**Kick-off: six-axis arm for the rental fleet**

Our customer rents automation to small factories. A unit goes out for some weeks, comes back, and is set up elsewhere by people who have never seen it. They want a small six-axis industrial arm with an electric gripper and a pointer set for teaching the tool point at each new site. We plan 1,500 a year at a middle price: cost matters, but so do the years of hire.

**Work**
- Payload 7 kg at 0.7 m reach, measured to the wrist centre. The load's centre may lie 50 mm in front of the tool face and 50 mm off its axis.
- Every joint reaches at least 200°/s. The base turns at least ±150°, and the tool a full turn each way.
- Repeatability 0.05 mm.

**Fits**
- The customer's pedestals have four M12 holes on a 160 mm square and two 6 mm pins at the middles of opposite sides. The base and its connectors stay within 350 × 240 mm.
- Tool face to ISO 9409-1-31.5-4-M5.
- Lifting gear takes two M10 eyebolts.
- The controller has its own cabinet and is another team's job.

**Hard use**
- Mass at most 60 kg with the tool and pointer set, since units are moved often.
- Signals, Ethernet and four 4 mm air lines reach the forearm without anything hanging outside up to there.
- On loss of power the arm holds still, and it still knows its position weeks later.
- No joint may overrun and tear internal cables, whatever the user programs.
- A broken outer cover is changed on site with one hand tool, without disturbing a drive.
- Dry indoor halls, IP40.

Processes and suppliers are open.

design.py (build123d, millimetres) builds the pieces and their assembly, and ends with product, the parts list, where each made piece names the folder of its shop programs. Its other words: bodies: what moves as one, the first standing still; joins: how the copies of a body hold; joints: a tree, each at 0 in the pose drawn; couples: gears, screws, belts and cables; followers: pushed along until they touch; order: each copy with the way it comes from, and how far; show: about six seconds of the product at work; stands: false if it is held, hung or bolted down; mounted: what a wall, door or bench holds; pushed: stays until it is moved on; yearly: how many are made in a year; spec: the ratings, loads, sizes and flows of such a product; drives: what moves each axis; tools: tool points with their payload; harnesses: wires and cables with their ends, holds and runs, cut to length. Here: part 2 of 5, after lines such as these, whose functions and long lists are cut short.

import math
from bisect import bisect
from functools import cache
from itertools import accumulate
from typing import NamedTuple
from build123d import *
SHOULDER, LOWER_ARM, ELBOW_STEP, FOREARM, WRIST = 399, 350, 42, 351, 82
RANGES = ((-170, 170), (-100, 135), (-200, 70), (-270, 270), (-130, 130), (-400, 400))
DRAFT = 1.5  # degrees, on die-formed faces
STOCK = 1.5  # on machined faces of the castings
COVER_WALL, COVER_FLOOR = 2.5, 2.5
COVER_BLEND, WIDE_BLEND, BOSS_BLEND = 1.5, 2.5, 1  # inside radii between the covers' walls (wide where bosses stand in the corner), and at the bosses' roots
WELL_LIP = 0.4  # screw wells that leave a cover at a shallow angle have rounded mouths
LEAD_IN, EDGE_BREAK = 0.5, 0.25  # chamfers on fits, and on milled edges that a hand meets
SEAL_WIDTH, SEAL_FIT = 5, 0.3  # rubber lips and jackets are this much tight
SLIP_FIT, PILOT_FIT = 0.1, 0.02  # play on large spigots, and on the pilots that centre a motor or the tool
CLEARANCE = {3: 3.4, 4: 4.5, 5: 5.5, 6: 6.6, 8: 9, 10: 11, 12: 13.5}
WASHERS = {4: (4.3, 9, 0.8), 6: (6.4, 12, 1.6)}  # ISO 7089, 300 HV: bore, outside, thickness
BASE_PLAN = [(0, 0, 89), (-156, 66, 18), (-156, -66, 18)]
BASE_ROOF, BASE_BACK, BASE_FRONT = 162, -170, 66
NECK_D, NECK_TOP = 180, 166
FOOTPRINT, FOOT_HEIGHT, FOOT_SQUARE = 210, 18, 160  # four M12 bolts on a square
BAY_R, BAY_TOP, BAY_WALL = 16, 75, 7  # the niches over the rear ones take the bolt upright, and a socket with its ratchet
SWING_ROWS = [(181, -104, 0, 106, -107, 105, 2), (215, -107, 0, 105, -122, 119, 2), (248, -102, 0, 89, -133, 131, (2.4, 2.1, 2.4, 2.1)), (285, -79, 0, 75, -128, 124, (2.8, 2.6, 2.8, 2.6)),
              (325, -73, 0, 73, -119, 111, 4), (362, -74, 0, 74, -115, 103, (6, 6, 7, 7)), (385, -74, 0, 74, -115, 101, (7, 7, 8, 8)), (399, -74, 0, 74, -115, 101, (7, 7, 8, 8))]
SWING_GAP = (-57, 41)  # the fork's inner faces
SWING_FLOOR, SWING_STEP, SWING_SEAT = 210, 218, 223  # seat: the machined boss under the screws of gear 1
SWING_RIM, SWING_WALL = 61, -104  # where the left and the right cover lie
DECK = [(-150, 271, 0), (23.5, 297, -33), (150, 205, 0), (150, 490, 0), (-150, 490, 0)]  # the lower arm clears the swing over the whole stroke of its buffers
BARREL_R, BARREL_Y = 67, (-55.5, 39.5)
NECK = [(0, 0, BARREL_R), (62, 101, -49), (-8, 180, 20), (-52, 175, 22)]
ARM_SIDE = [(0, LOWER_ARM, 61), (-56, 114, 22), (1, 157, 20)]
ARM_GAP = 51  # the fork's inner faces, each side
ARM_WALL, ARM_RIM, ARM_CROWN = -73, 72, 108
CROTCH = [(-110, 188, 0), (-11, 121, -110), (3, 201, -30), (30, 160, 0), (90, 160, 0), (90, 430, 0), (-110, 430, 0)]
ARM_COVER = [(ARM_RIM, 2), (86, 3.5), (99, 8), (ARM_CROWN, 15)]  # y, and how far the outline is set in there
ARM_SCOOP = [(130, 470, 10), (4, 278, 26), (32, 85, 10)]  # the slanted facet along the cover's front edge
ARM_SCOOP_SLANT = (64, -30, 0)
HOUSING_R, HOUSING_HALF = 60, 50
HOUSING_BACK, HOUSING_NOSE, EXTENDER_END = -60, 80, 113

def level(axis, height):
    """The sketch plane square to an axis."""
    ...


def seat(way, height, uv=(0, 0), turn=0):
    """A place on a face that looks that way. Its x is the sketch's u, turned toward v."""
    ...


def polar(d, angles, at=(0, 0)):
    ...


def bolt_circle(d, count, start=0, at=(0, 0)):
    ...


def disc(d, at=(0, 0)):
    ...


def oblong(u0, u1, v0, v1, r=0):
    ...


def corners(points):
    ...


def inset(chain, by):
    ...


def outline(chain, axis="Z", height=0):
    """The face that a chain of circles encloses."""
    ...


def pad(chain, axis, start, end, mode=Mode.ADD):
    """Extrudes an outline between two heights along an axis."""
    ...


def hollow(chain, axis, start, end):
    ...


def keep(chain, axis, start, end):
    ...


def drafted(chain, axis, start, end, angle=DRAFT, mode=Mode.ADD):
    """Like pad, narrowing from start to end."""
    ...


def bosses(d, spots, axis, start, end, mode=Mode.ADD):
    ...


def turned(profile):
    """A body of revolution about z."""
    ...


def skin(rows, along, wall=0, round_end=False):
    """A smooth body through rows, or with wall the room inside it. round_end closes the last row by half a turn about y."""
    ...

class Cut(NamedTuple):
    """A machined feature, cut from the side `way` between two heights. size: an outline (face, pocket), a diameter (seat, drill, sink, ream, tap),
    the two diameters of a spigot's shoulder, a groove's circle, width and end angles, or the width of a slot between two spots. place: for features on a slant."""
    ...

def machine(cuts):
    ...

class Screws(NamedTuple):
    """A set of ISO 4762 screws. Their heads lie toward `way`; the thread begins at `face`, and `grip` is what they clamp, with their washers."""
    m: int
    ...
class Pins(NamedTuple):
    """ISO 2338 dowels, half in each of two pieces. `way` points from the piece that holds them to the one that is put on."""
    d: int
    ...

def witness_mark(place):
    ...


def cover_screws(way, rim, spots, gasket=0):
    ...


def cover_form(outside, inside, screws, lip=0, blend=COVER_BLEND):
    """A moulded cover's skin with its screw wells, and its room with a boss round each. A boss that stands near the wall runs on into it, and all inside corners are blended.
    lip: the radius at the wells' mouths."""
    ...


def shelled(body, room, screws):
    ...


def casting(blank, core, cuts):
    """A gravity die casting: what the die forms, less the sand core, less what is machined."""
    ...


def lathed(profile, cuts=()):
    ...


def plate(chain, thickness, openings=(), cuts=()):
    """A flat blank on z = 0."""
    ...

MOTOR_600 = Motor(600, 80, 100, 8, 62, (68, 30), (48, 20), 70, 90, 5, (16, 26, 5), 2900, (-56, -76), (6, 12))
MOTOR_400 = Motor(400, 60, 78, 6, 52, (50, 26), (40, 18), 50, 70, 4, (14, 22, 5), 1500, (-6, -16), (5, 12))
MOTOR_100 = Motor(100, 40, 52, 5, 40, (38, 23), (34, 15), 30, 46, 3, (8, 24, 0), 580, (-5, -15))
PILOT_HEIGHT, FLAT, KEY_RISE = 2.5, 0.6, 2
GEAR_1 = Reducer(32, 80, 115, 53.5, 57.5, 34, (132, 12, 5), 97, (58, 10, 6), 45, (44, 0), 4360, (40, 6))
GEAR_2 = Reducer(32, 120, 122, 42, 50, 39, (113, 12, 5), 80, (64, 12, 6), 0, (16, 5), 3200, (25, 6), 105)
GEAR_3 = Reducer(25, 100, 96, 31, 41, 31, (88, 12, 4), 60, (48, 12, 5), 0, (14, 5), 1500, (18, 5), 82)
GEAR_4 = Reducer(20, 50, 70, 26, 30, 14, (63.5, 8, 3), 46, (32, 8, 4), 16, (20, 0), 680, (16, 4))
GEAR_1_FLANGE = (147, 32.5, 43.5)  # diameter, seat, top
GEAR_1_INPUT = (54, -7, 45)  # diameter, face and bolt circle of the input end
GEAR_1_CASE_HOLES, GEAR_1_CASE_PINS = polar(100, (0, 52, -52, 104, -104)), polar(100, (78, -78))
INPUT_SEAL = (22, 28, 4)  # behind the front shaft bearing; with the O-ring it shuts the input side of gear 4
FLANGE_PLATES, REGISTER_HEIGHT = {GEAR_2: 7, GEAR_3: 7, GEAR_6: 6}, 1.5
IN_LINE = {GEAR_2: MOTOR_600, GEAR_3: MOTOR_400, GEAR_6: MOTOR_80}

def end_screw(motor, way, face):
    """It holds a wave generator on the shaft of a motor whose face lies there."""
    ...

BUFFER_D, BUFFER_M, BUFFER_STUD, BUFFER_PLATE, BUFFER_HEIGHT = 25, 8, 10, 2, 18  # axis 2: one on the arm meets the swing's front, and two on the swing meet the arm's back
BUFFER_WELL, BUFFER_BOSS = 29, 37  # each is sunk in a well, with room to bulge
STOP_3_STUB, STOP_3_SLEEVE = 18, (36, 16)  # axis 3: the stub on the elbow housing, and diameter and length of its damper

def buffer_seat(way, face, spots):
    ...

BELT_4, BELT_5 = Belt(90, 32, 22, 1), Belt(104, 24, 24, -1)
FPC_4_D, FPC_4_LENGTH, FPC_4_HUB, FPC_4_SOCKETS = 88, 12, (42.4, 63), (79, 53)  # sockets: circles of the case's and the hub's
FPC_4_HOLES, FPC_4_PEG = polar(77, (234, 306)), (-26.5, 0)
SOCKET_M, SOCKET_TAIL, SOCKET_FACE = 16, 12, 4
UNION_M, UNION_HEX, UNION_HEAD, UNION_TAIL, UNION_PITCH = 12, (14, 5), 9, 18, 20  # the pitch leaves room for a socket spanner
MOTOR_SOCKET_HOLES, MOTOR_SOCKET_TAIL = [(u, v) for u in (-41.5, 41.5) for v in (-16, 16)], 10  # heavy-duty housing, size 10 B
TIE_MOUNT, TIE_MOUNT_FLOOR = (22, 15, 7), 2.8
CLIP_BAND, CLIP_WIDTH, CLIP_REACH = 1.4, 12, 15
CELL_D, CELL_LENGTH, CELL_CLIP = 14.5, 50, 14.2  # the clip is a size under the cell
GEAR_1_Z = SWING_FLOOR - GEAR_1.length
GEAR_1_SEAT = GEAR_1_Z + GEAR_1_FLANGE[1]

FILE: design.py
# The input gears run at up to 14 m/s, so they are helical, with one pitch of overlap. The pair has 0.08 of backlash, since its centres are fixed; that is 0.02 at full reach.
MODULE, PINION_TEETH, WHEEL_TEETH, BACKLASH, TOOTH_WIDTH, CENTRES_1 = 1, 54, 68, 0.04, 12, 63
FACE_MODULE = 2 * CENTRES_1 / (PINION_TEETH + WHEEL_TEETH)
HELIX = math.degrees(math.acos(MODULE / FACE_MODULE))
PINION_LEAD = math.pi * FACE_MODULE * PINION_TEETH / math.tan(math.radians(HELIX))
PINION_D, WHEEL_D = (round(FACE_MODULE * teeth + 2 * MODULE, 1) for teeth in (PINION_TEETH, WHEEL_TEETH))
MOTOR_1_AT, MOTOR_1_Z = (-CENTRES_1, 0), 122
MESH_Z = GEAR_1_Z + GEAR_1_INPUT[1] - 10  # underside of the teeth
SPIGOT_D, SEAL_1, BASE_WALL = 148, (160, 172), 12
PLATE = 4  # connector plate, bottom plate and motor brackets
HATCH = [(0, 0, 59), (MOTOR_1_AT[0], 0, 54)]
BOTTOM_PLATE, BOTTOM_SEAT = [(22, -30, 40), (22, 30, 40), (-125, 44, 12), (-125, -44, 12)], 4.5
CONNECTOR_PLATE = oblong(-64, 64, 14, 146, 8)
FEET = [(u * FOOT_SQUARE / 2, v * FOOT_SQUARE / 2) for u in (1, -1) for v in (1, -1)]
FRONT_COVER_TOP, MARK_TAB = 148, oblong(76, 92, -10, 10, 5)  # the tab over the front cover carries the mark of axis 1
# Axis 1 stops a degree past its range: a lug on the swing meets the nose of a steel bar, which is let into the base's roof and bears on the pocket's ends.
STOP_1_ANGLE, STOP_1_X, STOP_1_HALF, STOP_1_NOSE = RANGES[0][1] + 1, (-113, -92), 62, 6
STOP_1_Z, STOP_1_LUG = (BASE_ROOF - 5, 168, 180), (88, 105, 171)  # the bar's seat, shoulders and nose; the lug's two ends and underside
SLEEVE_SEAL, CASE_FLOOR, CASE_ROOF = (34, 44), MOTOR_1_Z + 8, GEAR_1_Z - 2.5
MOTOR_SOCKET_AT = (0, 50)
PANEL = {"link": (-37.5, 96), "user": (-12.5, 96), "net": (12.5, 96), "button": (37.5, 96)}
PANEL_UNIONS = [((k - 1.5) * UNION_PITCH, 122) for k in range(4)]
TIE_MOUNT_AT, TIE_MOUNT_TURN, BUNDLE = (-10, 42), -90, 14

GEAR_1_SCREWS = Screws(5, 22, "+Z", GEAR_1_SEAT, GEAR_1_FLANGE[2] - GEAR_1_FLANGE[1], GEAR_1.holes)
RING_1_SCREWS = Screws(3, 18, "+Z", NECK_TOP, 12, bolt_circle((SPIGOT_D + SEAL_1[0]) / 2, 4, 30))
WHEEL_SCREWS = Screws(4, 14, "-Z", GEAR_1_Z + GEAR_1_INPUT[1], 10, bolt_circle(GEAR_1_INPUT[2], 6))
CASE_SCREWS = Screws(5, 40, "-Z", GEAR_1_Z, GEAR_1_Z - MOTOR_1_Z, GEAR_1_CASE_HOLES)
CASE_PINS = Pins(5, 12, "+Z", GEAR_1_Z, GEAR_1_CASE_PINS)
MOTOR_1_SCREWS = Screws(5, 18, "-Z", MOTOR_1_Z, MOTOR_600.flange, bolt_circle(MOTOR_600.pcd, 4, 45, MOTOR_1_AT))
BOTTOM_SCREWS = Screws(3, 8, "-Z", BOTTOM_SEAT, 1.2, [(38, -57), (38, 57), (-127, 40), (-127, -40)])
CONNECTOR_SCREWS = Screws(4, 12, "-X", BASE_BACK, PLATE, [(u, v) for u in (-58, 58) for v in (22, 80, 138)])
MOTOR_SOCKET_SCREWS = Screws(4, 8, "-X", BASE_BACK - PLATE, 4, [(u, v + MOTOR_SOCKET_AT[1]) for u, v in MOTOR_SOCKET_HOLES])
EARTH_SCREWS = Screws(4, 5, "+X", BASE_BACK, 0, [(42, 78)])
TIE_MOUNT_SCREWS = Screws(3, 6, "+Z", BOTTOM_SEAT, TIE_MOUNT_FLOOR, [TIE_MOUNT_AT])
STOP_1_SCREWS = Screws(8, 20, "+Z", STOP_1_Z[0], 5, [(sum(STOP_1_X) / 2, v) for v in (-52, 52)])
GREASE_PLUGS = Screws(6, 8, "-Z", MOTOR_1_Z, 0, polar(60, (-35, 35)))  # filler and drain of the input stage, which runs in semi-fluid grease
FRONT_COVER_SCREWS = cover_screws("+X", BASE_FRONT, [(u, v) for u in (-46.5, 46.5) for v in (17, 77, 136)])

BASE_CUTS = [
    Cut("face", "-Z", -STOCK, 0, oblong(-180, 108, -108, 108)),
    Cut("pocket", "-Z", 0, BOTTOM_SEAT, inset(BOTTOM_PLATE, -0.5)),
    Cut("drill", "-Z", 0, FOOT_HEIGHT + 3, CLEARANCE[12], FEET),
    Cut("ream", "-Z", 0, 8, 6, [(0, -80), (0, 80)]),  # locating pins of the foundation
    BOTTOM_SCREWS.tapped(),
    Cut("face", "+Z", GEAR_1_SEAT + STOCK, GEAR_1_SEAT, disc(SPIGOT_D + 8)),
    Cut("spigot", "+Z", GEAR_1_SEAT, NECK_TOP, (SPIGOT_D, NECK_D + 4)),
    Cut("seat", "+Z", GEAR_1_SEAT, GEAR_1_Z, GEAR_1.od),
    GEAR_1_SCREWS.tapped(),
    RING_1_SCREWS.tapped(),
    Cut("pocket", "+Z", BASE_ROOF, STOP_1_Z[0], oblong(STOP_1_X[0] - 3.5, STOP_1_X[1] + 3.5, -STOP_1_HALF - PILOT_FIT, STOP_1_HALF + PILOT_FIT, 3.5)),
    STOP_1_SCREWS.tapped(),
    witness_mark(seat("+X", 89, (0, NECK_TOP - 3))),
    Cut("tap", "+Z", 0.5, -9, 6, place=seat("+X", 89, (0, FRONT_COVER_TOP + 8))),  # for the calibration tool
    CONNECTOR_SCREWS.tapped(),
    Cut("pocket", "+X", BASE_FRONT + STOCK, BASE_FRONT, oblong(-53.5, 53.5, -14, FRONT_COVER_TOP + 0.5, 10.5)),
    FRONT_COVER_SCREWS.tapped(),
]


@cache
def base_skin():
    with BuildPart() as body:
        extrude(outline(BASE_PLAN, "Z", -STOCK), BASE_ROOF + STOCK, taper=1)
        fillet(body.faces().sort_by(Axis.Z)[-1].edges(), 12)
    return body.part


@cache
def base_blank():
    lug = (FOOTPRINT - FOOT_SQUARE) / 2
    with BuildPart() as blank:
        add(base_skin())
        add(turned([(0, 140), (NECK_D - 10, 140), (NECK_D - 8, 152), (NECK_D - 9, NECK_TOP + STOCK), (SPIGOT_D + 4, NECK_TOP + STOCK), (SPIGOT_D + 3, GEAR_1_SEAT + STOCK), (0, GEAR_1_SEAT + STOCK)]))
        drafted(MARK_TAB, "Z", -STOCK, NECK_TOP + STOCK, 1)
        for u, v in FEET:
            drafted([(u, v, lug), (0.3 * u, 0.7 * v, 32)], "Z", -STOCK, FOOT_HEIGHT)
    return blank.part


def bolt_bay(u, v, wall=0):
    """The niche over a rear foundation bolt, or with wall the metal round it."""
    with BuildPart() as bay:
        pad([(u, v, BAY_R + wall), (u, 1.3 * v, BAY_R + wall + 2)], "Z", FOOT_HEIGHT - wall, BAY_TOP + wall)
        fillet(bay.faces().sort_by(Axis.Z)[-1].edges(), 5 + wall)
    return bay.part


@cache
def base_core():
    with BuildPart() as core:
        extrude(outline(inset(BASE_PLAN, BASE_WALL - 1), "Z", 17), BASE_ROOF - 8 - 17, taper=1)
        hollow(oblong(BASE_FRONT - 12, 100, -100, 100), "Z", 0, BASE_ROOF)
        hollow(oblong(-200, BASE_BACK + 15, -100, 100), "Z", 0, BASE_ROOF)
        for u, v in FEET[2:]:
            add(bolt_bay(u, v, BAY_WALL), mode=Mode.SUBTRACT)
        for u, v in STOP_1_SCREWS.spots:
            hollow([(u, v, 9), (u, 1.6 * v, 9)], "Z", STOP_1_Z[0] - 24, BASE_ROOF)
        pad(HATCH, "Z", -30, BASE_ROOF - 8)
        pad(disc(GEAR_1.od - 2 * STOCK), "Z", 140, GEAR_1_SEAT + 25)
        pad(oblong(-52, 52, 28, 134, 8), "X", BASE_BACK - 10, BASE_BACK + 20)
        pad(oblong(-86, 86, -10, BASE_ROOF), "X", BASE_BACK - 30, BASE_BACK)
        pad(oblong(-36, 36, 28, 126, 10), "X", 40, BASE_FRONT + 10)
        pad(corners([(-54, -10), (54, -10), (54, FOOT_HEIGHT), (70, FOOT_HEIGHT), (70, FRONT_COVER_TOP + 1.5), (-70, FRONT_COVER_TOP + 1.5), (-70, FOOT_HEIGHT), (-54, FOOT_HEIGHT)]), "X", BASE_FRONT + STOCK, 115)
        for u, v in FEET[2:]:
            add(bolt_bay(u, v))
    return core.part


def make_base():
    return casting(base_blank(), base_core(), BASE_CUTS)


def front_cover_form():
    def segment(wall):
        with BuildPart() as body:
            drafted(disc(2 * (BASE_PLAN[0][2] - wall)), "Z", -STOCK, BASE_ROOF, 1)
            drafted(inset(oblong(-53, 53, 4, FRONT_COVER_TOP, 10), wall), "X", BASE_FRONT - wall, BASE_FRONT + 26, 2, Mode.INTERSECT)
        return body.part
    return cover_form(segment(0), segment(COVER_WALL), FRONT_COVER_SCREWS, blend=WIDE_BLEND)


def make_base_front_cover():
    return shelled(*front_cover_form())


BOTTOM_PLATE_CUTS = [Cut("sink", "-Z", 0, PLATE - BOTTOM_SCREWS.grip, 6.5, BOTTOM_SCREWS.spots), Cut("drill", "-Z", 0, PLATE + 1, CLEARANCE[3], BOTTOM_SCREWS.spots),
                     Cut("tap", "-Z", 0, PLATE + 2, TIE_MOUNT_SCREWS.m, TIE_MOUNT_SCREWS.spots)]
CONNECTOR_OPENINGS = [oblong(-32.5, 32.5, MOTOR_SOCKET_AT[1] - 17.5, MOTOR_SOCKET_AT[1] + 17.5, 3), *(disc(CLEARANCE[4], uv) for uv in CONNECTOR_SCREWS.spots)]
CONNECTOR_PLATE_CUTS = [Cut("tap", "+Z", PLATE, -3, SOCKET_M, list(PANEL.values())), Cut("tap", "+Z", PLATE, -3, UNION_M, PANEL_UNIONS),
                        Cut("tap", "+Z", PLATE, -2, 4, MOTOR_SOCKET_SCREWS.spots + EARTH_SCREWS.spots)]


def make_bottom_plate():
    return plate(BOTTOM_PLATE, PLATE, cuts=BOTTOM_PLATE_CUTS)


def make_connector_plate():
    return plate(CONNECTOR_PLATE, PLATE, CONNECTOR_OPENINGS, CONNECTOR_PLATE_CUTS)


STOP_BAR_HALF = STOP_1_HALF - SLIP_FIT  # it drops into its pocket by hand
STOP_BAR = [(-STOP_BAR_HALF, STOP_1_Z[0], 0), (STOP_BAR_HALF, STOP_1_Z[0], 0), (STOP_BAR_HALF - 2, STOP_1_Z[1] - 2, 2), (STOP_1_NOSE + 3, STOP_1_Z[1] + 3, -3), (STOP_1_NOSE - 1, STOP_1_Z[2] - 1, 1),
            (1 - STOP_1_NOSE, STOP_1_Z[2] - 1, 1), (-STOP_1_NOSE - 3, STOP_1_Z[1] + 3, -3), (2 - STOP_BAR_HALF, STOP_1_Z[1] - 2, 2)]
STOP_BAR_CUTS = [STOP_1_SCREWS.sunk(STOP_1_Z[1] - STOP_1_SCREWS.above(STOP_1_SCREWS.grip)), STOP_1_SCREWS.drilled()]


def make_stop_bar():
    with BuildPart() as bar:
        pad(STOP_BAR, "X", *STOP_1_X)
        machine(STOP_BAR_CUTS)
    return bar.part


# The input stage is a closed box: gear 1 and its O-ring are the lid, the pinion's pocket is blind, motor 1 shuts it from below, and a lip seal runs on the sleeve.
GEAR_CASE = inset(HATCH, 2)
GEAR_CASE_CUTS = [
    Cut("pocket", "+Z", GEAR_1_Z, CASE_FLOOR, disc(round(WHEEL_D) + 4)),
    Cut("seat", "+Z", CASE_FLOOR, CASE_FLOOR - SEAL_WIDTH, SLEEVE_SEAL[1]),
    Cut("pocket", "+Z", CASE_FLOOR - SEAL_WIDTH, MOTOR_1_Z - 1, disc(SLEEVE_SEAL[0] + 1)),
    Cut("pocket", "-Z", MOTOR_1_Z, CASE_ROOF, disc(round(PINION_D) + 4, MOTOR_1_AT)),
    GREASE_PLUGS.tapped(through=CASE_FLOOR - MOTOR_1_Z),
    CASE_SCREWS.drilled(from_face=True),
    Cut("ream", "-Z", MOTOR_1_Z, GEAR_1_Z + 1, CASE_PINS.d, CASE_PINS.spots),  # in one set-up with the motor's seat: they set the centre distance
    Cut("seat", "-Z", MOTOR_1_Z, MOTOR_1_Z + PILOT_HEIGHT + 0.5, MOTOR_600.pilot, [MOTOR_1_AT]),
    MOTOR_1_SCREWS.tapped(),
]


def make_gear_case():
    with BuildPart() as case:
        pad(GEAR_CASE, "Z", MOTOR_1_Z, GEAR_1_Z)
        machine(GEAR_CASE_CUTS)
    return case.part


def helical_gear(profile, teeth, helix, cuts):
    """A turned blank with 20 degree involute teeth from z = 0 up, where a tooth points along +x. A positive helix is right-handed."""
    pitch, pressure = FACE_MODULE * teeth / 2, math.atan(math.tan(math.radians(20)) * FACE_MODULE / MODULE)
    involute = lambda r: math.tan(a := math.acos(pitch * math.cos(pressure) / r)) - a
    half_gap = lambda r: (math.pi * FACE_MODULE / 2 + BACKLASH) / (2 * pitch) - involute(pitch) + involute(r)
    flank = [(r * math.cos(half_gap(r)), r * math.sin(half_gap(r))) for r in (pitch - 1.25 * MODULE, pitch, pitch + 1.2 * MODULE)]
    other = [(x, -y) for x, y in flank]
    twist = math.degrees(math.tan(math.radians(helix)) / pitch)
    with BuildSketch() as section:
        with BuildLine():
            ThreePointArc(*flank)
            Line(flank[2], other[2])
            ThreePointArc(*other)
            Line(other[0], flank[0])
        make_face()
    with BuildPart() as gap:
        loft([(Pos(0, 0, z) * Rot(0, 0, z * twist) * section.sketch).face() for z in (-1, TOOTH_WIDTH / 2, TOOTH_WIDTH + 1)])
    with BuildPart() as gear:
        add(turned(profile))
        machine(cuts)
        with PolarLocations(0, teeth, 180 / teeth):
            add(gap.part, mode=Mode.SUBTRACT)
    return gear.part


WHEEL = [(36, 0, LEAD_IN), (WHEEL_D, 0, 0.4), (WHEEL_D, TOOTH_WIDTH, 0.4), (GEAR_1_INPUT[0], TOOTH_WIDTH, 0.4), (GEAR_1_INPUT[0], 10), (36, 10)]
WHEEL_CUTS = [Cut("drill", "-Z", 0, TOOTH_WIDTH, CLEARANCE[4], WHEEL_SCREWS.spots)]
PINION_HUB = (32, MOTOR_1_Z + PILOT_HEIGHT + 1 - MESH_Z)
PINION = [(16, PINION_HUB[1], 0.4), (PINION_HUB[0], PINION_HUB[1], LEAD_IN), (PINION_HUB[0], 0), (PINION_D, 0, 0.4), (PINION_D, TOOTH_WIDTH, 0.4), (16, TOOTH_WIDTH, 0.4)]
PINION_CUTS = [Cut("tap", "+X", PINION_HUB[0] / 2, 6, 5, [(0, PINION_HUB[1] / 2)])]
PINION_KEYWAY = (5, 10.3)  # DIN 6885: width, and depth from the axis


def make_spur_wheel():
    return helical_gear(WHEEL, WHEEL_TEETH, -HELIX, WHEEL_CUTS)


def make_pinion():
    with BuildPart() as pinion:
        add(helical_gear(PINION, PINION_TEETH, HELIX, PINION_CUTS))
        hollow(oblong(0, PINION_KEYWAY[1], -PINION_KEYWAY[0] / 2, PINION_KEYWAY[0] / 2), "Z", PINION_HUB[1], TOOTH_WIDTH)
    return pinion.part


SEALING_RING_1 = [(SPIGOT_D + SLIP_FIT, 0, LEAD_IN), (SEAL_1[0], 0, 0.3), (SEAL_1[0], RING_1_SCREWS.grip, 0.6), (SPIGOT_D + SLIP_FIT, RING_1_SCREWS.grip, 0.3)]
SEALING_RING_1_CUTS = [Cut("drill", "+Z", RING_1_SCREWS.grip, -1, CLEARANCE[3], RING_1_SCREWS.spots)]
SLEEVE_SEAT, SLEEVE_BARB, SLEEVE_GRIP, SLEEVE_END = 36, 36.6, 8, MOTOR_1_Z - 2 - SWING_SEAT  # the barb snaps under a square edge of the swing's floor, which is machined on both sides
BARB_FACE, BARB_LAND, BARB_RAMP = -SLEEVE_GRIP - 0.2, 1.8, 5  # it is greased and pressed in once
SLEEVE = [(29, SLEEVE_END, 1), (SLEEVE_SEAL[0], SLEEVE_END, 1), (SLEEVE_SEAL[0], BARB_FACE - BARB_LAND - BARB_RAMP), (SLEEVE_BARB, BARB_FACE - BARB_LAND), (SLEEVE_BARB, BARB_FACE), (SLEEVE_SEAT, BARB_FACE),
          (SLEEVE_SEAT, 0), (44, 0), (44, 3, LEAD_IN), (29, 3, 2)]


def make_sealing_ring_1():
    return lathed(SEALING_RING_1, SEALING_RING_1_CUTS)


def make_protection_sleeve():
    return lathed(SLEEVE)


# ---------------------------------------------------------------- cable brackets and the pieces that axes 2, 3 and 6 have alike

BRACKET_SHEET, BRACKET_BEND, BRACKET_TONGUE = 1.5, 3.7, (10, 13)  # bend: from the screws; tongue: width, length
BRACKET_BAR, BRACKET_HOLES = oblong(-3.5, 3.2, -14, 14, 1.5), [(0, -10), (0, 10)]
BRACKET_TIE = 9  # the notches for the tie, down the tongue


def make_cable_bracket():
    """The foot lies on z = 0; the tongue hangs down on the +x side, and the bundle is tied to its outer face."""
    t, (width, length) = BRACKET_SHEET, BRACKET_TONGUE
    with BuildPart() as bracket:
        pad(BRACKET_BAR, "Z", 0, t)
        pad([(3, 0, 0), (BRACKET_BEND, -t, -t), (BRACKET_BEND + t, -length, 0), (BRACKET_BEND + 2 * t, -length, 0), (BRACKET_BEND, -t, 2 * t), (3, t, 0)], "Y", -width / 2, width / 2)
        bosses(4, [(-width / 2, -BRACKET_TIE), (width / 2, -BRACKET_TIE)], "X", BRACKET_BEND, BRACKET_BEND + 3 * t, Mode.SUBTRACT)
        bosses(CLEARANCE[3], BRACKET_HOLES, "Z", 0, t, Mode.SUBTRACT)
    return bracket.part


def bracket_screws(place, face, way="+Y"):
    spots = [level(way, face).to_local_coords((place * Pos(*uv)).position) for uv in BRACKET_HOLES]
    return Screws(3, 8, way, face, BRACKET_SHEET, [(p.X, p.Y) for p in spots])


class SealingRing(NamedTuple):
    """The track of a radial seal, and the cables' way into the link. The cable bracket stands on its +x side."""
    bore: int
    od: int
    length: int
    seal: int

    @property
    def circle(self):
        return (self.bore + self.od) / 2

    @property
    def bracket(self):
        return Pos(math.sqrt(self.circle ** 2 / 4 - BRACKET_HOLES[1][1] ** 2), 0, self.length) * Rot(0, 0, 180)

    @property
    def profile(self):
        return [(self.bore, 0, LEAD_IN), (self.od - SLIP_FIT, 0, LEAD_IN), (self.od - SLIP_FIT, self.length, 0.6), (self.bore, self.length, LEAD_IN)]

    @property
    def cuts(self):
        return [Cut("drill", "+Z", self.length, -1, CLEARANCE[3], bolt_circle(self.circle, 4, 45)), Cut("tap", "+Z", self.length, self.length - 8, 3, [(self.bracket.position.X, v) for _, v in BRACKET_HOLES])]


RING_2, RING_3 = SealingRing(106, 122, 13, 132), SealingRing(88, 102, 11, 110)


def motor_flange(gear):
    """Profile and holes of the plate between a motor (under z = 0) and its reducer. The bore for the motor's pilot and the register for the reducer are turned in one chucking."""
    motor, thickness = IN_LINE[gear], FLANGE_PLATES[gear]
    bore, register, top = motor.pilot + PILOT_FIT, gear.register - PILOT_FIT, thickness + REGISTER_HEIGHT
    holding = [uv for uv in gear.holes if gear is GEAR_3 and any(math.dist(uv, (-u, -v)) < 1 for u, v in GEAR_3_HOLDING)]  # drive 3 is fitted half a turn round
    return ([(bore, 0, LEAD_IN), (gear.od - SLIP_FIT, 0, LEAD_IN), (gear.od - SLIP_FIT, thickness, LEAD_IN), (register, thickness), (register, top, 0.3), (gear.spline + 1, top), (gear.spline + 1, thickness), (bore, thickness, 0.3)],
            [Cut("drill", "-Z", 0, thickness + 1, CLEARANCE[gear.bolts[2]], [uv for uv in gear.holes if uv not in holding]), Cut("tap", "-Z", 0, top + 2, motor.m, motor.holes + holding)])


GEAR_3_HOLDING = GEAR_3.holes[2:4]  # the two screws beside the drive shaft end in the motor flange, and hold the drive unit together
MOTOR_FLANGE_2, MOTOR_FLANGE_3, MOTOR_FLANGE_6 = (motor_flange(gear) for gear in IN_LINE)


def make_sealing_ring_2():
    return lathed(RING_2.profile, RING_2.cuts)


def make_sealing_ring_3():
    return lathed(RING_3.profile, RING_3.cuts)


def make_motor_flange_2():
    return lathed(*MOTOR_FLANGE_2)


def make_motor_flange_3():
    return lathed(*MOTOR_FLANGE_3)


def make_motor_flange_6():
    return lathed(*MOTOR_FLANGE_6)


# ---------------------------------------------------------------- swing

AXIS_2 = (0, SHOULDER)
OUTPUT_2 = -96  # the face of gear 2 on the right cheek
SWING_THICK, SKIRT = 12, NECK_TOP + 1
CAP_1, CAP_1_Z = (75, 7), (302.5, 310)  # the cap over the screws of gear 1; the shoulder and the mouth of its bore
SWING_PLATE = SWING_GAP[1] + 8  # floor of the cable housing
GEAR_COVER_FOOT = 322
PAD, PAD_HOLES, PAD_SHEET = [(-19, 0, 8), (19, 0, 8)], [(-18, 0), (18, 0)], 1.5
PAD_PLACES = [Rot(0, 0, angle) * seat("+X", 105, (0, 198)) for angle in (66, -66)]  # plates over the M10 lifting points
EYE_SEAT, EYE_ROOM = 27, [(0, 0), (30, 0), (60, 25), (0, 25)]  # an M10 eyebolt has a 25 wide collar, and a 45 wide eye that needs room to turn
GAUGE_HOLE = (25, 13)  # beside each plate, clear of the eyebolt's recess, for the calibration tool
REAR_STOP_LEAN, REAR_STOP_FACE, REAR_STOP_SPOTS = 15, -82, [(-80, -18), (-80, 18)]  # measured from axis 2, square to the arm's back at half the stroke
REAR_STOP = Pos(0, 0, SHOULDER) * Rot(0, -REAR_STOP_LEAN, 0)
REAR_STOP_CUTS = [cut._replace(place=REAR_STOP) for cut in buffer_seat("+Z", REAR_STOP_FACE, REAR_STOP_SPOTS)]

OUTPUT_1_SCREWS = Screws(6, 25, "+Z", SWING_FLOOR, SWING_SEAT + WASHERS[6][2] - SWING_FLOOR, GEAR_1.output_holes)
OUTPUT_1_PINS, OUTPUT_2_PINS = GEAR_1.output_pin("-Z", SWING_FLOOR), GEAR_2.output_pin("-Y", OUTPUT_2, SHOULDER)
OUTPUT_2_SCREWS = Screws(6, 16, "-Y", OUTPUT_2, OUTPUT_2 - SWING_WALL, [(u, v + SHOULDER) for u, v in GEAR_2.output_holes])
SWING_HOUSING_SCREWS = Screws(6, 18, "+Y", SWING_GAP[1], 7, [(-68, 236), (62, 236), (-62, 276), (58, 276), (-44, 293), (38, 310)])
SWING_HOUSING_PINS = Pins(5, 12, "+Y", SWING_GAP[1], [(-62, 256), (62, 256)])
SWING_COVER_SCREWS = cover_screws("+Y", SWING_RIM, [(-63, 414), (63, 414), (-63, 342), (63, 342), (-82, 248), (76, 243), (0, 226), (0, 464)])
GEAR_COVER_SCREWS = cover_screws("-Y", SWING_WALL, [(-38, 437), (38, 437), (-48, 334), (48, 334)])
SWING_BRACKET = seat("-Y", SWING_GAP[1] + BRACKET_SHEET, (0, 244), 90)
SWING_BRACKET_SCREWS = bracket_screws(SWING_BRACKET, SWING_GAP[1])
SWING_EARTH_SCREWS = Screws(4, 8, "+Y", SWING_GAP[1], 0, [(26, 244)])
PAD_SCREWS = [Screws(4, 8, "+Z", 0, PAD_SHEET, PAD_HOLES, place) for place in PAD_PLACES]

SWING_CUTS = [
    Cut("face", "-Z", SKIRT - STOCK, SKIRT, disc(NECK_D + 6)),
    Cut("seat", "-Z", SKIRT, SKIRT + SEAL_WIDTH + 1, SEAL_1[1]),
    Cut("seat", "-Z", SWING_FLOOR - 3, SWING_FLOOR, GEAR_1.output),
    Cut("seat", "-Z", SWING_FLOOR, SWING_SEAT - SLEEVE_GRIP, SLEEVE_SEAT + 7),
    OUTPUT_1_SCREWS.drilled(from_face=True),
    OUTPUT_1_PINS.reamed(),
    Cut("seat", "+Z", CAP_1_Z[1], CAP_1_Z[0], CAP_1[0]),
    Cut("face", "+Z", SWING_SEAT + STOCK, SWING_SEAT, disc(GEAR_1.output_bolts[0] + WASHERS[6][1] + 1)),
    Cut("seat", "+Z", SWING_SEAT, SWING_SEAT - SLEEVE_GRIP - 1, SLEEVE_SEAT),
    Cut("face", "-Y", SWING_WALL - STOCK, SWING_WALL, oblong(-90, 90, GEAR_COVER_FOOT - 1, 480)),
    GEAR_COVER_SCREWS.tapped(),
    OUTPUT_2_SCREWS.drilled(),
    Cut("ream", "-Y", SWING_WALL, OUTPUT_2 + 3, OUTPUT_2_PINS.d, OUTPUT_2_PINS.spots),
    Cut("face", "+Y", SWING_GAP[1] + STOCK, SWING_GAP[1], oblong(-120, 120, SWING_STEP + 0.5, 345)),
    SWING_HOUSING_SCREWS.tapped(),
    SWING_HOUSING_PINS.reamed(),
    SWING_BRACKET_SCREWS.tapped(through=9),
    SWING_EARTH_SCREWS.tapped(through=12),
    Cut("seat", "+Y", OUTPUT_2 + 2, OUTPUT_2, GEAR_2.output, [AXIS_2]),
    witness_mark(seat("+X", NECK_D / 2, (0, SKIRT + 2))),
    witness_mark(seat("-X", -72.4, (SWING_GAP[0] - 3, SHOULDER))),
    *(cut for screws in PAD_SCREWS for cut in (screws.tapped(), Cut("sink", "+Z", 1, -STOCK, EYE_SEAT, place=screws.place), Cut("tap", "+Z", -STOCK, -STOCK - 17, 10, place=screws.place))),
    *(Cut("tap", "+Z", skin_at, skin_at - 11, 5, [(side * GAUGE_HOLE[0], GAUGE_HOLE[1])], place) for place, side, skin_at in zip(PAD_PLACES, (1, -1), (12, 14))),
]


@cache
def swing_skin(wall=0):
    return skin(SWING_ROWS, "Z", wall, round_end=True)


def beside(y, z, side):
    """Seen along x: all that lies outside the plane y and above z. Its floor falls away by the draft."""
    far = y + side * 100
    return corners([(y, z), (far, z - 100 * math.tan(math.radians(DRAFT))), (far, 500), (y, 500)][::side])


def over(y0, y1, z):
    """Seen along x: a cover's stretch from y0 outward to y1, with a foot that rises by the draft."""
    return corners([(y0, z), (y1, z + abs(y1 - y0) * math.tan(math.radians(1))), (y1, 500), (y0, 500)][::1 if y1 > y0 else -1])


def stop_lug(mode=Mode.ADD):
    """Its flanks lie flat on the stop bar's nose."""
    lean = math.radians(180 - STOP_1_ANGLE)
    flank = [(x, x * math.tan(lean) - STOP_1_NOSE / math.cos(lean)) for x in STOP_1_LUG[:2]]
    pad(corners([(x, -y) for x, y in flank] + flank[::-1]), "Z", STOP_1_LUG[2], SWING_ROWS[0][0] + 1, mode)


@cache
def swing_blank():
    with BuildPart() as blank:
        add(swing_skin())
        hollow(beside(SWING_GAP[1] + STOCK, SWING_STEP, 1), "X", -150, 150)
        hollow(beside(SWING_WALL - STOCK, GEAR_COVER_FOOT - 1.5, -1), "X", -150, 150)
        pad(disc(NECK_D), "Z", SKIRT - STOCK, SWING_ROWS[0][0] + 1)
        stop_lug()
    return blank.part

@cache
def swing_core():
    with BuildPart() as core:
        add(swing_skin(SWING_THICK))
        keep(oblong(OUTPUT_2 + 4, SWING_GAP[1] - 12, SWING_STEP, 345, 5), "X", -150, 150)
        hollow([(u - 5, v - 13, r) for u, v, r in DECK], "Y", SWING_GAP[0] - 10, SWING_GAP[1])
        hollow(disc(GEAR_2.od + 22, AXIS_2), "Y", SWING_WALL, SWING_GAP[0] - 5)
        hollow(disc(CAP_1[0] + 14), "Z", CAP_1_Z[0] - 4, 350)
        hollow(disc(GEAR_1.output), "Z", SWING_STEP, SWING_SEAT + STOCK)
        for uv in REAR_STOP_SPOTS:
            add(REAR_STOP * Pos(*uv, REAR_STOP_FACE - BUFFER_STUD) * plate(disc(BUFFER_BOSS), BUFFER_HEIGHT), mode=Mode.SUBTRACT)
        bosses(15, SWING_HOUSING_SCREWS.spots, "Y", SWING_GAP[1] - 20, SWING_GAP[1], Mode.SUBTRACT)
        pad(oblong(-40, 40, 250, 286, 12), "Y", 0, SWING_GAP[1] + 25)
        pad(disc(CAP_1[0] - 2 * STOCK), "Z", SWING_SEAT + STOCK, CAP_1_Z[1])
        pad(disc(CAP_1[0] + 2), "Z", CAP_1_Z[1], 350)
        pad(DECK, "Y", SWING_GAP[0], SWING_GAP[1] + 10)
        pad(disc(GEAR_2.od + 3, AXIS_2), "Y", OUTPUT_2 + 2, SWING_GAP[0] + 1)
        add(turned([(0, 150), (250, 150), (250, SWING_ROWS[0][0]), (NECK_D, SWING_ROWS[0][0]), (NECK_D, SKIRT - STOCK), (SEAL_1[1] - 3, SKIRT - STOCK), (SEAL_1[1] - 3, SKIRT + SEAL_WIDTH), (SEAL_1[0] + 4, SKIRT + SEAL_WIDTH), (SEAL_1[0] + 3, 181), (154, 187), (152, 203, 2),
                    (GEAR_1.od + 5, 203), (GEAR_1.od + 3, SWING_FLOOR - 3), (SLEEVE_SEAT - 3, SWING_FLOOR - 3), (SLEEVE_SEAT - 3, 230), (0, 230)]))
        stop_lug(Mode.SUBTRACT)
        for place in PAD_PLACES:
            add(place * plate(inset(PAD, -1), 25))
            add(place * turned(EYE_ROOM))
    return core.part


def make_swing():
    return casting(swing_blank(), swing_core(), SWING_CUTS + REAR_STOP_CUTS)


SWING_HOUSING_CUTS = [
    Cut("face", "-Y", SWING_GAP[1] - STOCK, SWING_GAP[1], oblong(-110, 110, 210, 480)),
    SWING_HOUSING_SCREWS.drilled(from_face=True),
    *SWING_HOUSING_PINS.slotted(9),
    Cut("seat", "-Y", SWING_GAP[1], SWING_GAP[1] + SEAL_WIDTH, RING_2.seal, [AXIS_2]),
    Cut("face", "+Y", SWING_RIM + STOCK, SWING_RIM, oblong(-110, 110, 210, 480)),
    SWING_HOUSING_SCREWS.sunk(1.5, 2),
    SWING_COVER_SCREWS.tapped(),
]


@cache
def swing_housing_blank():
    with BuildPart() as blank:
        add(swing_skin())
        keep(over(SWING_GAP[1] - STOCK, SWING_RIM + STOCK, SWING_STEP + 1), "X", -150, 150)
    return blank.part


@cache
def swing_housing_core():
    with BuildPart() as core:
        add(swing_skin(6))
        keep(oblong(SWING_PLATE, SWING_RIM + 15, SWING_STEP + 8, 500), "X", -150, 150)
        bosses(11, SWING_COVER_SCREWS.spots, "Y", SWING_PLATE, SWING_RIM + 15, Mode.SUBTRACT)
        pad(disc(RING_2.od + 3, AXIS_2), "Y", SWING_GAP[1] - 20, SWING_PLATE + 7)
        pad(oblong(-44, 44, 236, 288, 12), "Y", SWING_GAP[1] - 20, SWING_PLATE + 1)
    return core.part


def make_swing_cable_housing():
    return casting(swing_housing_blank(), swing_housing_core(), SWING_HOUSING_CUTS)


def swing_cover_form(screws=SWING_COVER_SCREWS, foot=SWING_STEP + 1.5, lip=WELL_LIP):
    def cap(wall):
        with BuildPart() as body:
            add(swing_skin(wall))
            keep(over(screws.above(-bool(wall)), screws.above(80), foot + wall), "X", -150, 150)
        return body.part
    return cover_form(cap(0), cap(COVER_WALL), screws, lip)


def gear_cover_form():
    return swing_cover_form(GEAR_COVER_SCREWS, GEAR_COVER_FOOT, 0)


def make_swing_cable_cover():
    return shelled(*swing_cover_form())


def make_swing_gear_cover():
    return shelled(*gear_cover_form())


def make_lifting_point_plate():
    return plate(PAD, PAD_SHEET, [disc(CLEARANCE[4], uv) for uv in PAD_HOLES])


# ---------------------------------------------------------------- lower arm and axis 2

AXIS_3 = (0, LOWER_ARM)
INPUT_2 = OUTPUT_2 + GEAR_2.length
MOTOR_2_Y, NECK_ANGLE, RING_2_Y = INPUT_2 + FLANGE_PLATES[GEAR_2], 120, 37  # the cables lie toward the neck, and the motor's sockets a quarter turn from them
OUTPUT_3, ARM_THICK, ARM_PLATE = -66, 9, ARM_GAP + 7
ARM_LAYERS = ([(0, -3), (-30, -1.8), (-55, 0.5), (ARM_WALL - STOCK, 5)], [(0, -3), (28, -1.9), (ARM_GAP + STOCK, 0)])  # y, and how far the outline is set in there
BOARD_COVER = [(ARM_WALL, 4.6), (-79, 7.5), (-83, 12)]
BOARD_AT, BOARD_SIZE, BOARD_HOLES, BOARD_THICK = (-29, 182), (62, 66), [(u, v) for u in (-27, 27) for v in (-29, 29)], 1.6
BOARD_PLACE, BOARD_WINDOW = seat("+Y", ARM_WALL - BOARD_THICK, BOARD_AT), (46, 60)
BATTERY_AT, BATTERY_FLOOR = (-41, 137), -60  # the cell lies in a pocket under the board, whose ends stop it; the cheek that carries the elbow is solid
BATTERY_CLIP = seat("-Y", BATTERY_FLOOR, BATTERY_AT, -90)
BATTERY_PLACE = BATTERY_CLIP * seat("-Y", CELL_LENGTH / 2, (0, CELL_CLIP / 2 + CLIP_BAND))
LEAD_POCKET = [(CELL_LENGTH / 2 + 6, -1, 2), (CELL_LENGTH / 2 + 11, 3, 2), (2, 3, 2), (2, -1, 2)]  # its end slants with the arm's side, and leaves the cover its seat
BATTERY_POCKETS = [[(BATTERY_AT[0] + u, BATTERY_AT[1] + v, r) for u, v, r in chain] for chain in
                   (oblong(-CELL_LENGTH / 2 - 0.6, CELL_LENGTH / 2 + 0.6, -9.5, 9.5, 2), oblong(-7.5, 7.5, -CLIP_REACH - 7, 0, 2), LEAD_POCKET)]  # cell, clip, leads
STOP_2_X, STOP_2_AT = 4, (-34, 108)  # the seat of the front buffer
# Axis 3: the damper on the elbow housing's stub runs round the right cheek, and meets the round ends of a track in its inner face squarely
STOP_3_AT, STOP_3_ROOT, STOP_3_PLAY = (70.5, 39), -HOUSING_HALF - 0.5, 1
STOP_3_END, STOP_3_ANGLE = STOP_3_ROOT - STOP_3_SLEEVE[1], math.degrees(math.atan2(STOP_3_AT[1], STOP_3_AT[0]))
STOP_3_TRACK = (2 * math.hypot(*STOP_3_AT), STOP_3_SLEEVE[0] + 2 * STOP_3_PLAY, STOP_3_ANGLE - RANGES[2][1], STOP_3_ANGLE - RANGES[2][0])
STOP_3_SWELL = [(15, 185, 10), (45.5, 280, 10), (30, 290, 10)]  # the cheek's edge rises to the track's front end
CALIBRATION_PIN, CALIBRATION_PIN_AT, CALIBRATION_PIN_Y = (8, 20), (32, 256), ARM_GAP - 10
RING_2_PLACE = seat("+Y", RING_2_Y, turn=NECK_ANGLE)
ARM_BRACKET = seat("+Y", ARM_GAP, (-27, 155), 90)
FILM, FILM_THICK = oblong(-22, 22, -26, 26, 16), 0.5

GEAR_2_SCREWS = Screws(5, 60, "-Y", MOTOR_2_Y, GEAR_2.body + FLANGE_PLATES[GEAR_2], GEAR_2.holes)
SHAFT_2_SCREWS = end_screw(MOTOR_600, "-Y", MOTOR_2_Y)
MOTOR_2_SCREWS = Screws(5, 14, "+Y", MOTOR_2_Y, MOTOR_600.flange, bolt_circle(MOTOR_600.pcd, 4, 45 + NECK_ANGLE))
RING_2_SCREWS = Screws(3, 20, "+Y", RING_2_Y, RING_2.length, bolt_circle(RING_2.circle, 4, 45 + NECK_ANGLE))
RING_2_BRACKET_SCREWS = bracket_screws(RING_2_PLACE * RING_2.bracket, RING_2_Y + RING_2.length)
ARM_BRACKET_SCREWS = bracket_screws(ARM_BRACKET, ARM_GAP)
ARM_EARTH_SCREWS = Screws(4, 8, "+Y", ARM_GAP, 0, [(-15, 212)])
GAUGE_SCREWS = Screws(5, 6, "+Y", BARREL_Y[1] - 5.5, 0, [(-6, 97)])  # it shuts the hole for the calibration tool
OUTPUT_3_PINS = GEAR_3.output_pin("-Y", OUTPUT_3, LOWER_ARM)
OUTPUT_3_SCREWS = Screws(5, 14, "-Y", OUTPUT_3, OUTPUT_3 - ARM_WALL, [(u, v + LOWER_ARM) for u, v in GEAR_3.output_holes])
ARM_HOUSING_SCREWS = Screws(6, 18, "+Y", ARM_GAP, 6, [(-59, 135), (-28, 133), (-59, 206), (11, 206)])
ARM_HOUSING_PINS = Pins(5, 12, "+Y", ARM_GAP, [(-61, 170), (6, 182)])
ARM_COVER_SCREWS = cover_screws("+Y", ARM_RIM, [(5, 163), (27, 231), (48, 330), (24, 396), (-37, 387), (-60, 240), (-60, 110)])
BOARD_COVER_SCREWS = cover_screws("-Y", ARM_WALL, [(-57, 109), (8.5, 159), (24, 228), (-57, 240), (45, 324), (31, 388), (-35, 385)])
BOARD_SCREWS = Screws(3, 8, "-Y", ARM_WALL, BOARD_THICK, [(BOARD_AT[0] + u, BOARD_AT[1] + v) for u, v in BOARD_HOLES])
BATTERY_SCREWS = Screws(3, 8, "-Y", BATTERY_FLOOR, 2 * CLIP_BAND, [(BATTERY_AT[0], BATTERY_AT[1] - CLIP_REACH)])

ARM_CUTS = [
    Cut("face", "-Y", ARM_WALL - STOCK, ARM_WALL, oblong(-80, 62, 90, 412)),
    Cut("seat", "-Y", BARREL_Y[0], MOTOR_2_Y, GEAR_2.od),
    GEAR_2_SCREWS.tapped(),
    OUTPUT_3_SCREWS.drilled(),
    Cut("ream", "-Y", ARM_WALL, OUTPUT_3 + 3, OUTPUT_3_PINS.d, OUTPUT_3_PINS.spots),
    BOARD_COVER_SCREWS.tapped(),
    BOARD_SCREWS.tapped(),
    BATTERY_SCREWS.tapped(through=7),
    Cut("face", "+Y", ARM_GAP + STOCK, ARM_GAP, oblong(-82, 45, 88, 242)),
    Cut("seat", "+Y", BARREL_Y[1], RING_2_Y, RING_2.od),
    Cut("seat", "+Y", OUTPUT_3 + 2, OUTPUT_3, GEAR_3.output, [AXIS_3]),
    RING_2_SCREWS.tapped(),
    ARM_HOUSING_SCREWS.tapped(),
    ARM_HOUSING_PINS.reamed(),
    ARM_BRACKET_SCREWS.tapped(through=12),
    ARM_EARTH_SCREWS.tapped(through=12),
    GAUGE_SCREWS.sunk(5.5, 3.5),
    GAUGE_SCREWS.tapped(through=9),
    *buffer_seat("+X", STOP_2_X, [STOP_2_AT]),
    witness_mark(seat("-X", -65.7, (BARREL_Y[0] + 3, 0))),
    witness_mark(seat("+Z", LOWER_ARM + 60.6, (0, -ARM_GAP - 3))),
]


def layered(chain, layers, wall=0, mode=Mode.ADD):
    loft([outline(inset(chain, less + wall), "Y", y) for y, less in layers], mode=mode)


@cache
def arm_blank():
    with BuildPart() as blank:
        for layers, y in zip(ARM_LAYERS, BARREL_Y):
            layered(ARM_SIDE, layers)
            drafted(NECK, "Y", 0, y)
        drafted(STOP_3_SWELL, "Y", 0, STOP_3_END)
    return blank.part


@cache
def arm_core():
    with BuildPart() as core:
        pad(inset(ARM_SIDE, ARM_THICK), "Y", ARM_WALL + 11, ARM_GAP - 12)
        hollow([(u - 6, v - ARM_THICK, r) for u, v, r in CROTCH], "Y", ARM_WALL, ARM_GAP)
        pad(inset(NECK, ARM_THICK), "Y", MOTOR_2_Y + 22, RING_2_Y - 12)
        with BuildPart():
            pad(inset(NECK, ARM_THICK), "Y", BARREL_Y[0] + 10, 0)
            hollow(disc(GEAR_2.od + 14), "Y", BARREL_Y[0], 0)
        bosses(15, ARM_HOUSING_SCREWS.spots, "Y", ARM_GAP - 21, ARM_GAP, Mode.SUBTRACT)
        hollow(disc(BUFFER_WELL + 2 * ARM_THICK, STOP_2_AT), "X", STOP_2_X - BUFFER_STUD, STOP_2_X + BUFFER_HEIGHT)
        for pocket in BATTERY_POCKETS:
            hollow(inset(pocket, -5), "Y", ARM_WALL, BATTERY_FLOOR + 7)
        pad([(*polar(d, [NECK_ANGLE])[0], 20) for d in (80, 120)], "Y", 0, RING_2_Y - 5)  # the cables' way past the motor
        pad(disc(MOTOR_600.corner + 3), "Y", MOTOR_2_Y - STOCK, 0)
        pad(disc(GEAR_2.od - 2 * STOCK), "Y", BARREL_Y[0] - 25, MOTOR_2_Y - STOCK)
        pad(disc(RING_2.bore), "Y", 0, BARREL_Y[1] + 25)
        pad(oblong(-46, -8, 159, 204, 10), "Y", 0, ARM_GAP + 25)
        pad(oblong(-33.5, -20.5, 152, 166, 3), "Y", 0, ARM_GAP - 5)  # room for the cable tie
        pad(oblong(*(middle + side * size / 2 for middle, size in zip(BOARD_AT, BOARD_WINDOW) for side in (-1, 1)), 8), "Y", ARM_WALL - 25, 0)
        for pocket in BATTERY_POCKETS:
            pad(pocket, "Y", ARM_WALL - 25, BATTERY_FLOOR)
        pad(oblong(-48, -22, BATTERY_AT[1], BOARD_AT[1]), "Y", ARM_WALL - 25, ARM_WALL - STOCK)  # core print
        pad(CROTCH, "Y", -ARM_GAP, ARM_GAP + 10)
        pad(disc(GEAR_3.od + 3, AXIS_3), "Y", OUTPUT_3 + 2, 1 - ARM_GAP)
        circle, width, front, rear = STOP_3_TRACK
        for ends in ((front, front + 25), (rear - 50, rear)):
            add(Cut("groove", "+Y", 0, STOP_3_END - STOP_3_PLAY, (circle, width, *ends), [AXIS_3]).solids())
    return core.part


def make_lower_arm():
    return casting(arm_blank(), arm_core(), ARM_CUTS)


ARM_HOUSING_CUTS = [
    Cut("face", "-Y", ARM_GAP - STOCK, ARM_GAP, oblong(-82, 64, 88, 414)),
    ARM_HOUSING_SCREWS.drilled(from_face=True),
    *ARM_HOUSING_PINS.slotted(8),
    Cut("seat", "-Y", ARM_GAP, ARM_GAP + SEAL_WIDTH, RING_3.seal, [AXIS_3]),
    Cut("ream", "-Y", ARM_GAP, CALIBRATION_PIN_Y + CALIBRATION_PIN[1], CALIBRATION_PIN[0], [CALIBRATION_PIN_AT]),
    Cut("face", "+Y", ARM_RIM + STOCK, ARM_RIM, oblong(-82, 64, 88, 414)),
    ARM_HOUSING_SCREWS.sunk(1.5, 2),
    ARM_COVER_SCREWS.tapped(through=7),
]


@cache
def arm_housing_blank():
    with BuildPart() as blank:
        layered(ARM_SIDE, [(ARM_GAP - STOCK, -0.2), (ARM_RIM + STOCK, 2.1)])
    return blank.part


@cache
def arm_housing_core():
    with BuildPart() as core:
        pad(inset(ARM_SIDE, 6.5), "Y", ARM_PLATE, ARM_RIM + 15)
        bosses(10, ARM_COVER_SCREWS.spots, "Y", ARM_PLATE, ARM_RIM + 15, Mode.SUBTRACT)
        hollow(disc(2 * CALIBRATION_PIN[0], CALIBRATION_PIN_AT), "Y", ARM_PLATE, ARM_PLATE + 8)
        pad(disc(RING_3.od + 3, AXIS_3), "Y", ARM_GAP - 20, ARM_PLATE + 7)
        pad(oblong(-48, -6, 147, 220, 8), "Y", ARM_GAP - 20, ARM_PLATE + 1)
    return core.part


def make_arm_cable_housing():
    return casting(arm_housing_blank(), arm_housing_core(), ARM_HOUSING_CUTS)


def crowned(layers, wall):
    """The skin of a lower arm cover, or the room in it."""
    (rim, first), *middle, (crown, last) = layers
    out = math.copysign(1, crown - rim)
    layered(ARM_SIDE, [(rim - out, first + wall), *((y - out * 0.4 * wall, less + 0.95 * wall) for y, less in middle), (crown - out * wall, last + 0.4 * wall)] if wall else layers)


def arm_cover_form():
    def cap(wall):
        with BuildPart() as body:
            crowned(ARM_COVER, wall)
            extrude(outline(ARM_SCOOP, "Y", ARM_CROWN + 2 - 1.1 * wall), 90, dir=Vector(ARM_SCOOP_SLANT).normalized(), mode=Mode.SUBTRACT)
        return body.part
    return cover_form(cap(0), cap(COVER_WALL), ARM_COVER_SCREWS, WELL_LIP)


def board_cover_form():
    def cap(wall):
        with BuildPart() as body:
            crowned(BOARD_COVER, wall)
        return body.part
    return cover_form(cap(0), cap(COVER_WALL), BOARD_COVER_SCREWS)


def make_arm_cable_cover():
    return shelled(*arm_cover_form())


def make_board_cover():
    return shelled(*board_cover_form())


def make_sliding_film():
    return plate(FILM, FILM_THICK)


def make_measuring_board():
    return plate(oblong(-BOARD_SIZE[0] / 2, BOARD_SIZE[0] / 2, -BOARD_SIZE[1] / 2, BOARD_SIZE[1] / 2), BOARD_THICK, [disc(3.2, uv) for uv in BOARD_HOLES])


# ---------------------------------------------------------------- elbow housing, axes 3 and 4

AXIS_4 = (0, ELBOW_STEP)
INPUT_3 = OUTPUT_3 + GEAR_3.length
MOTOR_3_Y, RING_3_Y, RING_3_ANGLE = INPUT_3 + FLANGE_PLATES[GEAR_3], 48, 90
RING_3_PLACE = seat("+Y", RING_3_Y, turn=RING_3_ANGLE)
HOUSING_THICK, DRIVE_3_WALL, WEB = 5, 7, (-46, -36)
INPUT_4 = 60
OUTPUT_4 = INPUT_4 + GEAR_4.length
SHAFT_BEARING, WRIST_BEARING = (20, 32, 7), (40, 52, 7)  # 6804 and 6808, sealed
SHAFT_SHOULDERS = (WEB[0] + SHAFT_BEARING[2], INPUT_4 - 1 - SHAFT_BEARING[2])
INPUT_SEAL_X, GUARD_SOCKET, GUARD_BOSS = SHAFT_SHOULDERS[1] - INPUT_SEAL[2] - 0.5, 3.5, 37  # the seal's shoulder; depth and boss of the sockets that hold the shaft's guard
BELT_4_X = -55
MOTOR_4_AT = (10, ELBOW_STEP - math.sqrt(BELT_4.centres ** 2 - 10 ** 2))
BELT_4_ANGLE = math.degrees(math.atan2(MOTOR_4_AT[1] - ELBOW_STEP, MOTOR_4_AT[0]))
BRACKET_4, BRACKET_4_SLOTS, BELT_TAKE_UP = oblong(-37, 20, -20, 20, 5), [(-29, -9), (-29, 11)], 1.5
MOTOR_4_FLOOR = round(MOTOR_4_AT[1]) - MOTOR_100.side / 2 - BELT_TAKE_UP - 1  # motor and bracket clear it at the end of the slots
GUIDE_D, GUIDE_HOLES = 53, polar(47, (90, 270))
REAR_BRACKET = seat("-X", HOUSING_BACK, (39, 20), 180)
SEAL_4, EXTENDER_WALL = (66, 80), OUTPUT_4 + FPC_4_LENGTH
STOP_4_CIRCLE, STOP_4_SLIDER, STOP_4_ARC = 90, (4, 6, 25), 137  # a slider (width, height, half its arc) between two grooves lets axis 4 go past one turn
STOP_4_GROOVE, STOP_4_DEPTH = (STOP_4_CIRCLE, STOP_4_SLIDER[0] + 0.3, 90 - STOP_4_ARC - STOP_4_SLIDER[2], 90 + STOP_4_ARC + STOP_4_SLIDER[2]), 2.7

GEAR_3_SCREWS = Screws(4, 45, "-Y", MOTOR_3_Y, GEAR_3.body + FLANGE_PLATES[GEAR_3], [uv for uv in GEAR_3.holes if uv not in GEAR_3_HOLDING])
DRIVE_3_SCREWS = Screws(4, 35, "-Y", INPUT_3, GEAR_3.body, GEAR_3_HOLDING)
SHAFT_3_SCREWS = end_screw(MOTOR_400, "-Y", MOTOR_3_Y)
MOTOR_3_SCREWS = Screws(4, 12, "+Y", MOTOR_3_Y, MOTOR_400.flange, MOTOR_400.holes)
RING_3_SCREWS = Screws(3, 18, "+Y", RING_3_Y, RING_3.length, bolt_circle(RING_3.circle, 4, 45 + RING_3_ANGLE))
RING_3_BRACKET_SCREWS = bracket_screws(RING_3_PLACE * RING_3.bracket, RING_3_Y + RING_3.length)
GEAR_4_SCREWS = Screws(3, 35, "+X", INPUT_4, GEAR_4.body, [(u, v + ELBOW_STEP) for u, v in GEAR_4.holes])
MOTOR_4_SCREWS = Screws(3, 8, "+X", WEB[0], MOTOR_100.flange, bolt_circle(MOTOR_100.pcd, 4, 45, MOTOR_4_AT))
BRACKET_4_SCREWS = Screws(4, 12, "-X", WEB[0], PLATE, [(MOTOR_4_AT[0] + u, round(MOTOR_4_AT[1]) + v) for u, v in BRACKET_4_SLOTS])
GUIDE_SCREWS = Screws(3, 8, "-X", HOUSING_BACK, 3, [(u, v + ELBOW_STEP) for u, v in GUIDE_HOLES])
REAR_BRACKET_SCREWS = bracket_screws(REAR_BRACKET, HOUSING_BACK, "-X")
ELBOW_EARTH_SCREWS = Screws(4, 8, "-X", HOUSING_BACK, 0, [(38, -16)])
ELBOW_COVER_SCREWS = cover_screws("-X", HOUSING_BACK, [(-29, 57), (29, 57), (-40, -34), (40, -34)])
EXTENDER_SCREWS = [Screws(3, 10, way, face, 2.5, [spot]) for way, face, spot in
                   (("+Y", FPC_4_D / 2, (85, ELBOW_STEP)), ("-Y", -FPC_4_D / 2, (85, ELBOW_STEP)), ("+Z", ELBOW_STEP + FPC_4_D / 2, (85, 0)))]
FPC_4_SCREWS = Screws(3, 12, "-X", EXTENDER_WALL, FPC_4_LENGTH - 5, [(u, v + ELBOW_STEP) for u, v in FPC_4_HOLES])
